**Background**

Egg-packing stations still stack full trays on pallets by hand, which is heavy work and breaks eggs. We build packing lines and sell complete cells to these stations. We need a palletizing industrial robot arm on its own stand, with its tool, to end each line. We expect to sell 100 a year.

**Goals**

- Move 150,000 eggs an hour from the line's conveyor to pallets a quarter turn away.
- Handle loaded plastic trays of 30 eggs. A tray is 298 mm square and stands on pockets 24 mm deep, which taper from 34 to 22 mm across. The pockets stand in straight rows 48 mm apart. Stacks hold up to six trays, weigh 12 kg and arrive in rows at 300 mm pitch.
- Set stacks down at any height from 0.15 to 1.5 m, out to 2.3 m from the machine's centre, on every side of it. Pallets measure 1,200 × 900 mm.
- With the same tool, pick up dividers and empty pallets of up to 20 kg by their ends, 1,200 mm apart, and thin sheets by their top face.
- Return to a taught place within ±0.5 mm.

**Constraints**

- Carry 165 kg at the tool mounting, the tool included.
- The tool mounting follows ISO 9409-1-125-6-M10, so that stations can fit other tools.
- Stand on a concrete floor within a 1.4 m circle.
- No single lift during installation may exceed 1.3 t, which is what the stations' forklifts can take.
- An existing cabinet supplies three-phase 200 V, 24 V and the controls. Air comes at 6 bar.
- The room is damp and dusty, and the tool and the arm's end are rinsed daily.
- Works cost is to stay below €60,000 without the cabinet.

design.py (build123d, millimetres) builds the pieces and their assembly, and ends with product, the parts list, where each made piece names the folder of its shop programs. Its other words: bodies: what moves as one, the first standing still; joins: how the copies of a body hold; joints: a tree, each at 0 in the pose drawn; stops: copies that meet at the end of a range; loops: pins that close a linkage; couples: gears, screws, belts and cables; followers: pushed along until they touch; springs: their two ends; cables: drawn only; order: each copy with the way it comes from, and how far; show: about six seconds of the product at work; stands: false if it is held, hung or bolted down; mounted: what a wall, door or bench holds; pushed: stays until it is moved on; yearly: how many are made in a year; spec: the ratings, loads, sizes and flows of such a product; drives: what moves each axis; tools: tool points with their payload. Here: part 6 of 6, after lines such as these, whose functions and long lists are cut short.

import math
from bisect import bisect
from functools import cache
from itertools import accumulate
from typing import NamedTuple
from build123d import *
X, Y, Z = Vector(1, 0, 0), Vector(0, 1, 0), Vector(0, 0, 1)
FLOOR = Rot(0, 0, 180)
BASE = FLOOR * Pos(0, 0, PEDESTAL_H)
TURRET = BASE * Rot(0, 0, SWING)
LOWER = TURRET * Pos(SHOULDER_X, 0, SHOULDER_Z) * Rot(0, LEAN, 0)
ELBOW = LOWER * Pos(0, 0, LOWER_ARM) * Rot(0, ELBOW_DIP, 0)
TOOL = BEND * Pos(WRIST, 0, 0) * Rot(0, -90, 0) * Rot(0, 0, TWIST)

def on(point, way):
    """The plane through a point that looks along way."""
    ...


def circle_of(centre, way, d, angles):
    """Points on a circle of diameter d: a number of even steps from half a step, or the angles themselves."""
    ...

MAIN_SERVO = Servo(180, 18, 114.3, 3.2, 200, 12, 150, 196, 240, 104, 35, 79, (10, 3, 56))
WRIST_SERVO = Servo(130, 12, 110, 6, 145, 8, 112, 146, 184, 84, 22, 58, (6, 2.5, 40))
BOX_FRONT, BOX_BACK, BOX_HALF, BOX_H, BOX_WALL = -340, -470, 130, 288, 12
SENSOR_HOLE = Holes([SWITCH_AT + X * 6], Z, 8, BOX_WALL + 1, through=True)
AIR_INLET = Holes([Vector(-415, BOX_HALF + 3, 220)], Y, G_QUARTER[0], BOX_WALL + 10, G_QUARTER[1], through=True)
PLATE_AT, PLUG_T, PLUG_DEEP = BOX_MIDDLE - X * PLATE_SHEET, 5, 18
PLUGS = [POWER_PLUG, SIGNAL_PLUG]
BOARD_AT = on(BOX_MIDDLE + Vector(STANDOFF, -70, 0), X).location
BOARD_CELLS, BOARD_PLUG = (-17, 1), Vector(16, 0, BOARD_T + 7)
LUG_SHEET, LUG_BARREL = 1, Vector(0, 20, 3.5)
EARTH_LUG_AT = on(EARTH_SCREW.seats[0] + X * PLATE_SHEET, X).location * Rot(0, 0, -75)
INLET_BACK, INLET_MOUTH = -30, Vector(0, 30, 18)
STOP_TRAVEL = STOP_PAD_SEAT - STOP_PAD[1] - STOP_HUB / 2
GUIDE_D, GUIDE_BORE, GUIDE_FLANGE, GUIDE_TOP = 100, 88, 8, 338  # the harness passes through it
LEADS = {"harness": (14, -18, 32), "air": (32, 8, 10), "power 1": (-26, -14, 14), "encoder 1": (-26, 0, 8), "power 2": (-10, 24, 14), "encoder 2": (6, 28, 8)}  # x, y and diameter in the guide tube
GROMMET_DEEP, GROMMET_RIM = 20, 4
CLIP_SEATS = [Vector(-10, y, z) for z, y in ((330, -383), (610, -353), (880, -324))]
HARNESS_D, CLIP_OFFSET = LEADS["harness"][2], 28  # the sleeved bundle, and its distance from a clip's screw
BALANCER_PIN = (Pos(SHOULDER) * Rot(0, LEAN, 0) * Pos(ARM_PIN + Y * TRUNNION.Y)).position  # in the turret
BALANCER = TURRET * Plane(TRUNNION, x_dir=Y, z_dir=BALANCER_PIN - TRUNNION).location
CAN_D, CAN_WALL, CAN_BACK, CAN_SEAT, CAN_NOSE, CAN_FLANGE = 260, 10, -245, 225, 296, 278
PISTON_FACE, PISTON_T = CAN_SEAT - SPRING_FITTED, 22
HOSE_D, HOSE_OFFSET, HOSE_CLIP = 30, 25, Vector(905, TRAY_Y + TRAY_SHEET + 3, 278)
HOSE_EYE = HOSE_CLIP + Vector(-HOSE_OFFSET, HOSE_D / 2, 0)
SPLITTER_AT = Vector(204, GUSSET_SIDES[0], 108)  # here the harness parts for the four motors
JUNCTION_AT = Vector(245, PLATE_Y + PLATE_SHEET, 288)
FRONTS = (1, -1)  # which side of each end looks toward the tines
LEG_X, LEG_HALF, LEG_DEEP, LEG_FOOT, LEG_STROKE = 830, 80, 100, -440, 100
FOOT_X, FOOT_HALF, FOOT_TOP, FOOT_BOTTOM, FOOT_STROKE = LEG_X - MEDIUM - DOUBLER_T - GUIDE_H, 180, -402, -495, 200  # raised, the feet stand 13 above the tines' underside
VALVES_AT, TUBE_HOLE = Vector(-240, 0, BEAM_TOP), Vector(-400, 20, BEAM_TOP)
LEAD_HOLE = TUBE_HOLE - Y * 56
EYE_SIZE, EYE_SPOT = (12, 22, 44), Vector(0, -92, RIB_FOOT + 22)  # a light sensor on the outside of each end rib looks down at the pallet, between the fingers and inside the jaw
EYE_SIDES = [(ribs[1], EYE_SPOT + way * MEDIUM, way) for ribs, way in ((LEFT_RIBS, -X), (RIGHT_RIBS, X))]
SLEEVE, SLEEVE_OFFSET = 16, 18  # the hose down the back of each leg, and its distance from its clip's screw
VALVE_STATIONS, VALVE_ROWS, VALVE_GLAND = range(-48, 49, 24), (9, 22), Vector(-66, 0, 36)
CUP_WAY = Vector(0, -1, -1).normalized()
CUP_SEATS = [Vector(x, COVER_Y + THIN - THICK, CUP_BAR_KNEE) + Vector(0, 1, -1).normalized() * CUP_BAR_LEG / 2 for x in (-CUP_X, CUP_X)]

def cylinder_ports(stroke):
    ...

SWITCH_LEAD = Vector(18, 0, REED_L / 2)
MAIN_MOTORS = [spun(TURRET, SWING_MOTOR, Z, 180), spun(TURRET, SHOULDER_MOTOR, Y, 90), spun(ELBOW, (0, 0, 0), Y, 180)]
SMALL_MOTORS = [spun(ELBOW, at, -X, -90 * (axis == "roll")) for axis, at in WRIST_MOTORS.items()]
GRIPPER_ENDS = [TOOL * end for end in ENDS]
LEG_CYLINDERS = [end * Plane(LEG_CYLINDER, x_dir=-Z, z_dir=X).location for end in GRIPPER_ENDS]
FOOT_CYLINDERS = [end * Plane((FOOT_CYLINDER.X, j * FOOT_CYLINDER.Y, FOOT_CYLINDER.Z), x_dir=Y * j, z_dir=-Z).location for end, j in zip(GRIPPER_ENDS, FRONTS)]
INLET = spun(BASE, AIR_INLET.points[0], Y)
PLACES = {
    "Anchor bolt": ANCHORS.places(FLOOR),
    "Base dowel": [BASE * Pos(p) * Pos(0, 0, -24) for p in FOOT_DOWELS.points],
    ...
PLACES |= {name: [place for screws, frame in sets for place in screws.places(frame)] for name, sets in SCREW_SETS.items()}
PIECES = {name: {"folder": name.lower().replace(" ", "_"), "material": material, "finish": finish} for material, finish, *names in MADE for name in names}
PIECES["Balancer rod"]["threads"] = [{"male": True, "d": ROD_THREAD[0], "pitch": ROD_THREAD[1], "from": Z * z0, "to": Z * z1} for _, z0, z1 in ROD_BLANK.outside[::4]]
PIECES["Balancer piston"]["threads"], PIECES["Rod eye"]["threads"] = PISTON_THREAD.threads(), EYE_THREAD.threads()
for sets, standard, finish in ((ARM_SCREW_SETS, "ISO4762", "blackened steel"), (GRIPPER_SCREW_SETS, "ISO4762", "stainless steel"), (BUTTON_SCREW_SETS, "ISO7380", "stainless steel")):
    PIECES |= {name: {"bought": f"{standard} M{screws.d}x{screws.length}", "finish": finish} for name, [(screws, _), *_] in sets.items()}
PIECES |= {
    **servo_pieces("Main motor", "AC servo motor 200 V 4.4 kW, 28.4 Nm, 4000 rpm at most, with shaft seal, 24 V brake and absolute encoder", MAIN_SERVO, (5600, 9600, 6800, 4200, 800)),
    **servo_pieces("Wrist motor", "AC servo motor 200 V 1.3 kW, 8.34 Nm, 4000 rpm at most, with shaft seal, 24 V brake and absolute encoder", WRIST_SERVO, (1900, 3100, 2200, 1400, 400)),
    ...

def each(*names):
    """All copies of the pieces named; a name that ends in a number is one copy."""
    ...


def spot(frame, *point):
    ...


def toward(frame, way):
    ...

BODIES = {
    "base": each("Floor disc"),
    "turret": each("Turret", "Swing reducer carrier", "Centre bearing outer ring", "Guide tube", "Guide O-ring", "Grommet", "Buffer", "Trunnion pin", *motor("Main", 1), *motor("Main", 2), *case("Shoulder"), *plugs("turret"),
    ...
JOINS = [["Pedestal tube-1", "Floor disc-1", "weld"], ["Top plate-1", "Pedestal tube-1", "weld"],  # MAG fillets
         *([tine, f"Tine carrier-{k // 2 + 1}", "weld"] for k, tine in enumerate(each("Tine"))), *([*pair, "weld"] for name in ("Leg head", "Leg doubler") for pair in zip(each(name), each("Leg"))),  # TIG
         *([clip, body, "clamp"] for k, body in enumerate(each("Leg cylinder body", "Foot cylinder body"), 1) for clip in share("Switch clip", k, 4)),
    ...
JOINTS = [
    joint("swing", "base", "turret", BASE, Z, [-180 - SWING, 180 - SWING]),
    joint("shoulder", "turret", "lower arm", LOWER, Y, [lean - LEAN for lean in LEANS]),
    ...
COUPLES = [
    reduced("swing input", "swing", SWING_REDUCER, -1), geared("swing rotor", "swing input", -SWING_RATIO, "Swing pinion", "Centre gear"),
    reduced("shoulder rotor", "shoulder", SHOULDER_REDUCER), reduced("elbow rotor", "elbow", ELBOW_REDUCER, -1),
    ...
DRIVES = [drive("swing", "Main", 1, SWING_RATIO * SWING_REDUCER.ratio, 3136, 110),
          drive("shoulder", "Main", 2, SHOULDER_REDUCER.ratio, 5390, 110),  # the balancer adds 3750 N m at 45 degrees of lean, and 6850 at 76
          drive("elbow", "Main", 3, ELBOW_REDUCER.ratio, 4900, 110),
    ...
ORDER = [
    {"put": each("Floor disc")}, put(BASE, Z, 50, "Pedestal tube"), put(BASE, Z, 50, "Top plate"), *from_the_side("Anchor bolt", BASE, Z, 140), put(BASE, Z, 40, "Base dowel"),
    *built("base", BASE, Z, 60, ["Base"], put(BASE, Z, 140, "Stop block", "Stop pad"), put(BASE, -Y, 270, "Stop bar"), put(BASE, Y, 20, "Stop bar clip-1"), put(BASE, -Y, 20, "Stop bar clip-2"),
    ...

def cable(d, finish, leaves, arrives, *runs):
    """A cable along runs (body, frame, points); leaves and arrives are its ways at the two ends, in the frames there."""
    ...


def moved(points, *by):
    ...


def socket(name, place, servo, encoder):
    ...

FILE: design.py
def through_base(start, lead, *before):
    """From the connector box along the duct, down a slack loop in the pedestal that takes the swing's twist, and up through the grommet."""
    u, v, _ = LEADS[lead]
    y = v + start.Y / 4
    return [("base", BASE, *before, start, (BOX_FRONT - 14, 0.8 * start.Y, 104 - u / 2), (-268, y, 104 - u / 2), (-184 - u / 4, y, 20), (-180 - u / 4, y, -260), (u / 2 - 86, (y + v) / 2, -360 - u / 2), (u, v, -260), (u, v, 175)),
            ("turret", TURRET, (u, v, GUIDE_TOP - GROMMET_DEEP - 16), (u, v, GUIDE_TOP + GROMMET_RIM + 14))]


BLACK, PALE, AIR = "black rubber", "light grey plastic", "#d8dde0 plastic"
PLUG_BACKS = [plug.at + X * PLUG_DEEP for plug in PLUGS]
PLUG_GLANDS = [spot(on(plug.at, -X).location, plug.mouth) for plug in PLUGS]
INLET_INSIDE = AIR_INLET.points[0] + Y * INLET_BACK
FLOOR_RUN = [(-600, 200, 290), (-560, 345, 90), (-400, 410, 62), (-90, 440, 50), (320, 490, 62), (700, 475, 18), (890, 380, 15), (1200, 0, 15)]
CLIP_EYES = [seat + Vector(-CLIP_OFFSET, -HARNESS_D / 2 - 3, 0) for seat in CLIP_SEATS]
SPLITTER_IN = SPLITTER_AT - Y * 50


def up_the_arm(*by):
    """The harness's way under the balancer, through the lower arm's clips and round the elbow to the splitter."""
    return [("turret", TURRET, *moved([(16, -70, 452), (34, -230, 468), (95, -400, 520), (175, -465, 660)], *by)),
            ("lower arm", LOWER, *moved([CLIP_EYES[0] + Vector(0, -16, -110), *CLIP_EYES, CLIP_EYES[2] + Vector(0, -10, 150)], *by)),
            ("upper arm", ELBOW, *moved([(70, -350, 40), (190, -260, 100)], *by), SPLITTER_IN + Z * by[2] / 1.2)]


def down_the_hose(aside):
    """The way of the tool lines in their hose, which hangs in a loop from the forearm to the valve terminal."""
    return [("upper arm", ELBOW, *moved([HOSE_EYE + Z * 20, HOSE_EYE - Z * 30, (825, 128, 144), (750, 80, 11), (726, -40, -89), (785, -190, -140)], aside, 0, 0)),
            ("gripper", TOOL, *moved([VALVES_AT + Vector(-250, 0, 56), VALVES_AT + VALVE_GLAND], 0, aside, 0))]


def from_splitter(k, d, finish, arrives, points, end):
    """The k-th of ten leads, which pass side by side between the elbow's reducer and the roll motor."""
    row, column = divmod(k, 5)
    y, z = -116 - 11 * column, 156 + 14 * row
    return cable(d, finish, Vector(-1, -0.3, 0.4), arrives, ("upper arm", ELBOW, SPLITTER_AT + Vector(-26, -8 - 8 * column, 18 * row - 4), (112, y + 4, z - 10), (20, y, z), (-70, y, z), *points), end)

def tool_tube(station, row, arrives, *runs):
    """An air tube from the valve terminal down through the beam."""
    port, (hole,) = VALVES_AT + Vector(VALVE_STATIONS[station], 58, VALVE_ROWS[row]), circle_of(TUBE_HOLE, Z, 24, [72 * station + 36 * row])
    return cable(6, BLACK, Y, arrives, ("gripper", TOOL, port, port + Vector(-24, 22 + 3 * station, 4), (TUBE_HOLE.X + 36, hole.Y + 34, 26 + 8 * row), hole + Z * 6, hole - Z * 30), *runs)


def end_tubes(k):
    end, j, tubes = GRIPPER_ENDS[k - 1], FRONTS[k - 1], []
    for row in (0, 1):
        near = [("gripper", TOOL, (TUBE_HOLE.X + j * 30, 10 + 8 * row, -100))]
        far = [("gripper", end, *((x, 14 + 10 * row, -150) for x in (-200, 215)))] * (k == 1)
        leg, foot = (Vector(30, 0, cylinder_ports(stroke)[row]) for stroke in (LEG_STROKE, FOOT_STROKE))
        tubes += [tool_tube(k - 1, row, -X, *near, *far, ("gripper", LEG_CYLINDERS[k - 1], leg + Vector(44, 0, -36), leg)),
                  tool_tube(k + 1, row, -X, *near, *far, ("gripper", end, (520, j * 10 * row, -128)),
                            (f"leg {k}", end, (650, j * 40, -120 - 14 * row), (706, j * 128, -104 - 14 * row), *[(738, j * 166, -180), (754, j * 172, -310)] * (row == 0)),
                            (f"leg {k}", FOOT_CYLINDERS[k - 1], foot + Vector(26, 0, 0) + (Vector(0, j * 14, 0) if row else -Z * 12), foot))]
    cup = CUP_SEATS[2 - k] - CUP_WAY * 9.5
    return [*tubes, tool_tube(4, k - 1, CUP_WAY, ("gripper", TOOL, (TUBE_HOLE.X + j * 20, -10, -170), *[(250, -20, -260)] * (k == 1), cup - CUP_WAY * 130 + Z * 30, cup))]


def sensor_lead(k, station, arrives, *runs):
    """A lead from one of the valve terminal's inputs down through the beam, and along its back to end k."""
    port, (hole,) = VALVES_AT + Vector(VALVE_STATIONS[station], -58, VALVE_ROWS[k - 1]), circle_of(LEAD_HOLE, Z, 20, [72 * station + 36 * k])
    far = [(x, -22 - 3 * station, -128) for x in (-300, 0, 300)] * (k == 1)
    return cable(3, BLACK, -Y, arrives, ("gripper", TOOL, port, port + Vector(-16, -14 - 2 * station, 2), (LEAD_HOLE.X + 30, hole.Y - 20, 12 + 4 * k), hole + Z * 4, hole - Z * 30, *far), *runs)


def end_leads(k):
    """The leads of one end's five sensors. Those of the foot's switches cross the leg and climb its back in a hose, which takes the leg's stroke."""
    end, j, leg, clip = GRIPPER_ENDS[k - 1], FRONTS[k - 1], f"leg {k}", spot(GRIPPER_ENDS[k - 1].inverse() * PLACES["Sleeve clip"][k - 1], -SLEEVE_OFFSET, 0, SLEEVE / 2 + 3)
    hose = [("gripper", end, (520, -j * 108, -132), (610, -j * 108, -132)), (leg, end, (722, -j * 140, -170), clip + Vector(0, -j * 14, 80), clip - Z * 10)]
    near, rib, eye = ("gripper", end, (450, -j * 80, -126)), *EYE_SIDES[2 - k][:2]
    top = spot(rib, eye) + Vector(j * EYE_SIZE[0] / 2, 0, EYE_SIZE[2] / 2)
    leads = [cable(SLEEVE, BLACK, X, -Z, *hose), sensor_lead(k, 4, -Z, near, ("gripper", TOOL, top + Vector(-j * 50, -36, 110), top + Vector(-j * 8, -46, 60), top + Vector(j * 8, -28, 42), top + Vector(j * 2, -2, 16), top))]
    for row in (0, 1):
        stroke, lift = (PLACES[f"{limb} cylinder switch"][2 * k - 2 + row] for limb in ("Leg", "Foot"))
        leads += [sensor_lead(k, row, -Z, ("gripper", end, (440, -j * 50, -112)), ("gripper", stroke, SWITCH_LEAD + Vector(26, 0, 18), SWITCH_LEAD + Vector(10, 0, 22), SWITCH_LEAD)),
                  sensor_lead(k, 2 + row, -Z, near, *hose, (leg, end, (738, clip.Y, -378), (716, -j * 60, -380), (716, j * 50, -360), (716, j * 128, -290 + 60 * row)),
                              (leg, lift, SWITCH_LEAD + Vector(12, 0, 30), SWITCH_LEAD))]
    return leads


# Rails, all from the cabinet, which holds their fuses, and whose stop button opens the drives' contactors and drops every brake:
#   200 V three-phase from six servo amplifiers, power plug: motors 1 to 3, 33 A rated and 84 A for 3 s, 6 mm2, on nine 100 A contacts; motors 4 to 6, 11 A and 28 A, 2.5 mm2, on nine of 40 A
#   24 V 6 A from the brake unit, power plug: six brakes, 0.8 A each, on twelve 10 A contacts and a pair in each motor's power lead
#   5 V 1.2 A from the axis board, harness plug: six serial encoders; 3.6 V 0.2 mA from the battery board keeps their turns when the cabinet is off
#   24 V 1 A from the input and output unit, harness plug: the end-of-turn sensor of axis 1, and by way of the junction box the valve terminal, whose bus node
#     reads its own vacuum switch, the eight reed switches of the cylinders and the two light sensors
#   protective earth, power plug: to its own screw in the connector plate, and on a core of each power lead to the motor's frame
#   air at 6 bar from the inlet: the valve terminal, and from there four cylinders and two suction cups
# Motors 1 and 2 have leads of their own from the plugs; the harness carries those of motors 3 to 6 and of the gripper to the splitter.
CABLES = [
    *(cable(d, "grey plastic", -Z, X + Y * -1.2, ("base", BASE, gland), ("base", FLOOR, *moved(FLOOR_RUN, 22 * k, -26 * k, 0))) for k, (d, gland) in enumerate(zip((30, 20), PLUG_GLANDS))),
    cable(10, AIR, Y, X + Y * -1.2, ("base", INLET, INLET_MOUTH), ("base", BASE, (-420, 165, 70), (-460, 200, -90)), ("base", FLOOR, *moved(FLOOR_RUN, -18, 22, 0))),
    cable(HARNESS_D, BLACK, X - Z, Y, *through_base(PLUG_BACKS[0] - Z * 22, "harness"), *up_the_arm(0, 0, 0)),
    cable(10, AIR, -Y, Y, *through_base(INLET_INSIDE + Vector(8, -88, -78), "air", INLET_INSIDE, INLET_INSIDE + Vector(0, -62, -14)), *up_the_arm(0, -24, -28)),
    *(cable(LEADS[lead][2], PALE, X - Z, -X, *through_base(PLUG_BACKS[k] + Z * 4, lead), ("turret", TURRET, (-50, 14 * k - 4, 420), (-140, 40, 490 + 50 * k), (-196, 120, 545 + 90 * k)), socket("turret", MAIN_MOTORS[0], MAIN_SERVO, k))
      for k, lead in enumerate(("power 1", "encoder 1"))),
    *(cable(LEADS[lead][2], "white plastic", X - Z, -X, *through_base(PLUG_BACKS[k] + Z * 26, lead),
            ("turret", TURRET, *moved([(-34, 30, 430), (-120, 50, 560), (-150, 190, 612), (-62, 284, 590), (40, 290, 494), (149, 284, 436)], 0, 8 * k, 16 * k), (252, 236 + 78 * k, 450 + 40 * k)),
            socket("turret", MAIN_MOTORS[1], MAIN_SERVO, k)) for k, lead in enumerate(("power 2", "encoder 2"))),
    cable(4, BLACK, -Z, -X, ("base", BASE, SENSOR_HOLE.points[0], SENSOR_HOLE.points[0] - Z * 30, PLUG_BACKS[1] + Vector(36, 20, 44), PLUG_BACKS[1] + Z * 36)),
    cable(5, "#9cb022 plastic", X, Y - Z, ("base", BASE, PLUG_BACKS[0] + Vector(0, -12, -38), PLUG_BACKS[0] + Vector(22, -24, -52), PLUG_BACKS[0] + Vector(-4, -24, -72)), ("base", BASE, spot(EARTH_LUG_AT, LUG_BARREL))),
    cable(4, "red plastic", X, -X, ("base", BASE * BOARD_AT, BOARD_PLUG), ("base", BASE, PLUG_BACKS[1] + Vector(42, -30, 10), PLUG_BACKS[1] - Z * 24)),
    *(from_splitter(k, d, PALE, -X, [(-116, -88, 150 + 8 * k), (-134, -10, 130), (-154 + 32 * k, 56 + 44 * k, 56 + 24 * k), (-156 + 44 * k, 104 + 92 * k, 12 + 10 * k)], socket("upper arm", MAIN_MOTORS[2], MAIN_SERVO, k)) for k, d in enumerate((14, 8))),
    *(from_splitter(9 - 5 * k, d, PALE, -X, [(-112, -156, 226), (-66 - 44 * k, -150, 326), (-12 - 68 * k, -120, 370 - 22 * k)], socket("upper arm", SMALL_MOTORS[0], WRIST_SERVO, k)) for k, d in enumerate((10, 8))),
    *(from_splitter(5 + 2 * m + k, d, PALE, -X, [(-118, -80, 186 + 8 * m), (-122 + 12 * k, 30, 250 - 26 * m), (-100, 132 - 10 * k, 272 - 62 * m), (-26 - 58 * k, 168 - 28 * k, 316 - 134 * m)],
                    socket("upper arm", SMALL_MOTORS[1 + m], WRIST_SERVO, k)) for m in (0, 1) for k, d in enumerate((10, 8))),
    *(from_splitter(2 + k, d, finish, X, moved([(-135, -60, 140), (-112, 70, 104), (-20, 142, 108), (90, 152, 116), (150 - 14 * k, 152, 200)], 0, 0, 10 * k), ("upper arm", ELBOW, JUNCTION_AT + Vector(-42, 11, 28 * k - 14)))
      for k, (d, finish) in enumerate(((10, AIR), (7, "#2f5d50 plastic")))),
    *(cable(d, finish, X, X, ("upper arm", ELBOW, JUNCTION_AT + Vector(42, 11, 28 * k - 14), *((x, y, 264 + 30 * k) for x, y in ((365, 148), (470, 122), (660, 122), (760, 144))),
                               HOSE_EYE + Vector(-62, 20, 44 + 24 * k), HOSE_EYE + Vector(-26 + 6 * k, 10, 68 + 18 * k)), *down_the_hose(10 * k - 4))
      for k, (d, finish) in enumerate(((10, AIR), (7, "#2f5d50 plastic")))),
    cable(HOSE_D, BLACK, -Z, X, *down_the_hose(0)),
    *end_tubes(1), *end_tubes(2), *end_leads(1), *end_leads(2),
]


def level(shoulder, elbow, **others):
    """A pose in which the wrist keeps the trays level."""
    return {"shoulder": shoulder, "elbow": elbow, "bend": -shoulder - elbow, **others}


def ends(leg, foot):
    return {f"{limb} {k}": value for limb, value in (("leg", leg), ("foot", foot)) for k in (1, 2)}


def plain(value):
    """Vectors as lists, all through the product."""
    if isinstance(value, dict):
        return {key: plain(v) for key, v in value.items()}
    if isinstance(value, Vector):
        return [round(v, 8) for v in value]
    return [plain(v) for v in value] if isinstance(value, (list, tuple)) else value


product = plain({
    "name": "Six-axis egg-tray palletizing robot",
    "yearly": 100,
    "pieces": PIECES,
    "bodies": BODIES,
    "joins": JOINS,
    "joints": JOINTS,
    "loops": [{"between": ["balancer rod", "lower arm"], "at": spot(TURRET, BALANCER_PIN), "axis": toward(TURRET, Y)}],
    "couples": COUPLES,
    "followers": [{"joint": "swing stop", "between": ["Stop block-1", "Turret-1"], "pushed": True}],
    "stops": [{"joint": "swing stop", "at": side * STOP_TRAVEL, "between": ["Stop block-1", pad]} for side, pad in zip((1, -1), each("Stop pad"))],
    "springs": [{"copy": copy, "from": ["balancer rod", spot(BALANCER, Z * PISTON_FACE)], "to": ["balancer", spot(BALANCER, Z * CAN_SEAT)]} for copy in each("Outer spring", "Inner spring")],
    "drives": DRIVES,
    "tools": [{"on": "Tool flange-1", "at": TOOL.position, "payload_kg": 165}],
    "cables": CABLES,
    "order": ORDER,
    "show": [{"move": level(-14, -8), "seconds": 1},  # lift the row off the conveyor
             {"move": level(-14, -8, swing=-70, roll=8, twist=45), "seconds": 2.6},  # carry it round at 0.2 g, tipped back against the carriers
             {"move": level(22, 12, swing=-70, roll=0, twist=45), "seconds": 1.5},
             {"move": ends(0, FOOT_STROKE), "seconds": 0.6},  # the feet reach for the pallet
             {"move": ends(-LEG_STROKE, FOOT_STROKE), "seconds": 0.4},  # and clamp its ends
             {"move": level(0, 0, swing=0, twist=0) | ends(0, 0), "seconds": 2.6}],
    "stands": False,
    "mounted": each("Floor disc", "Anchor bolt"),
    "spec": {"grams": 1100e3 + 462e3 + 75e3,  # the arm, and estimates for pedestal and gripper
             "mates": [["Tool flange-1", "PCD 125"]]},
})
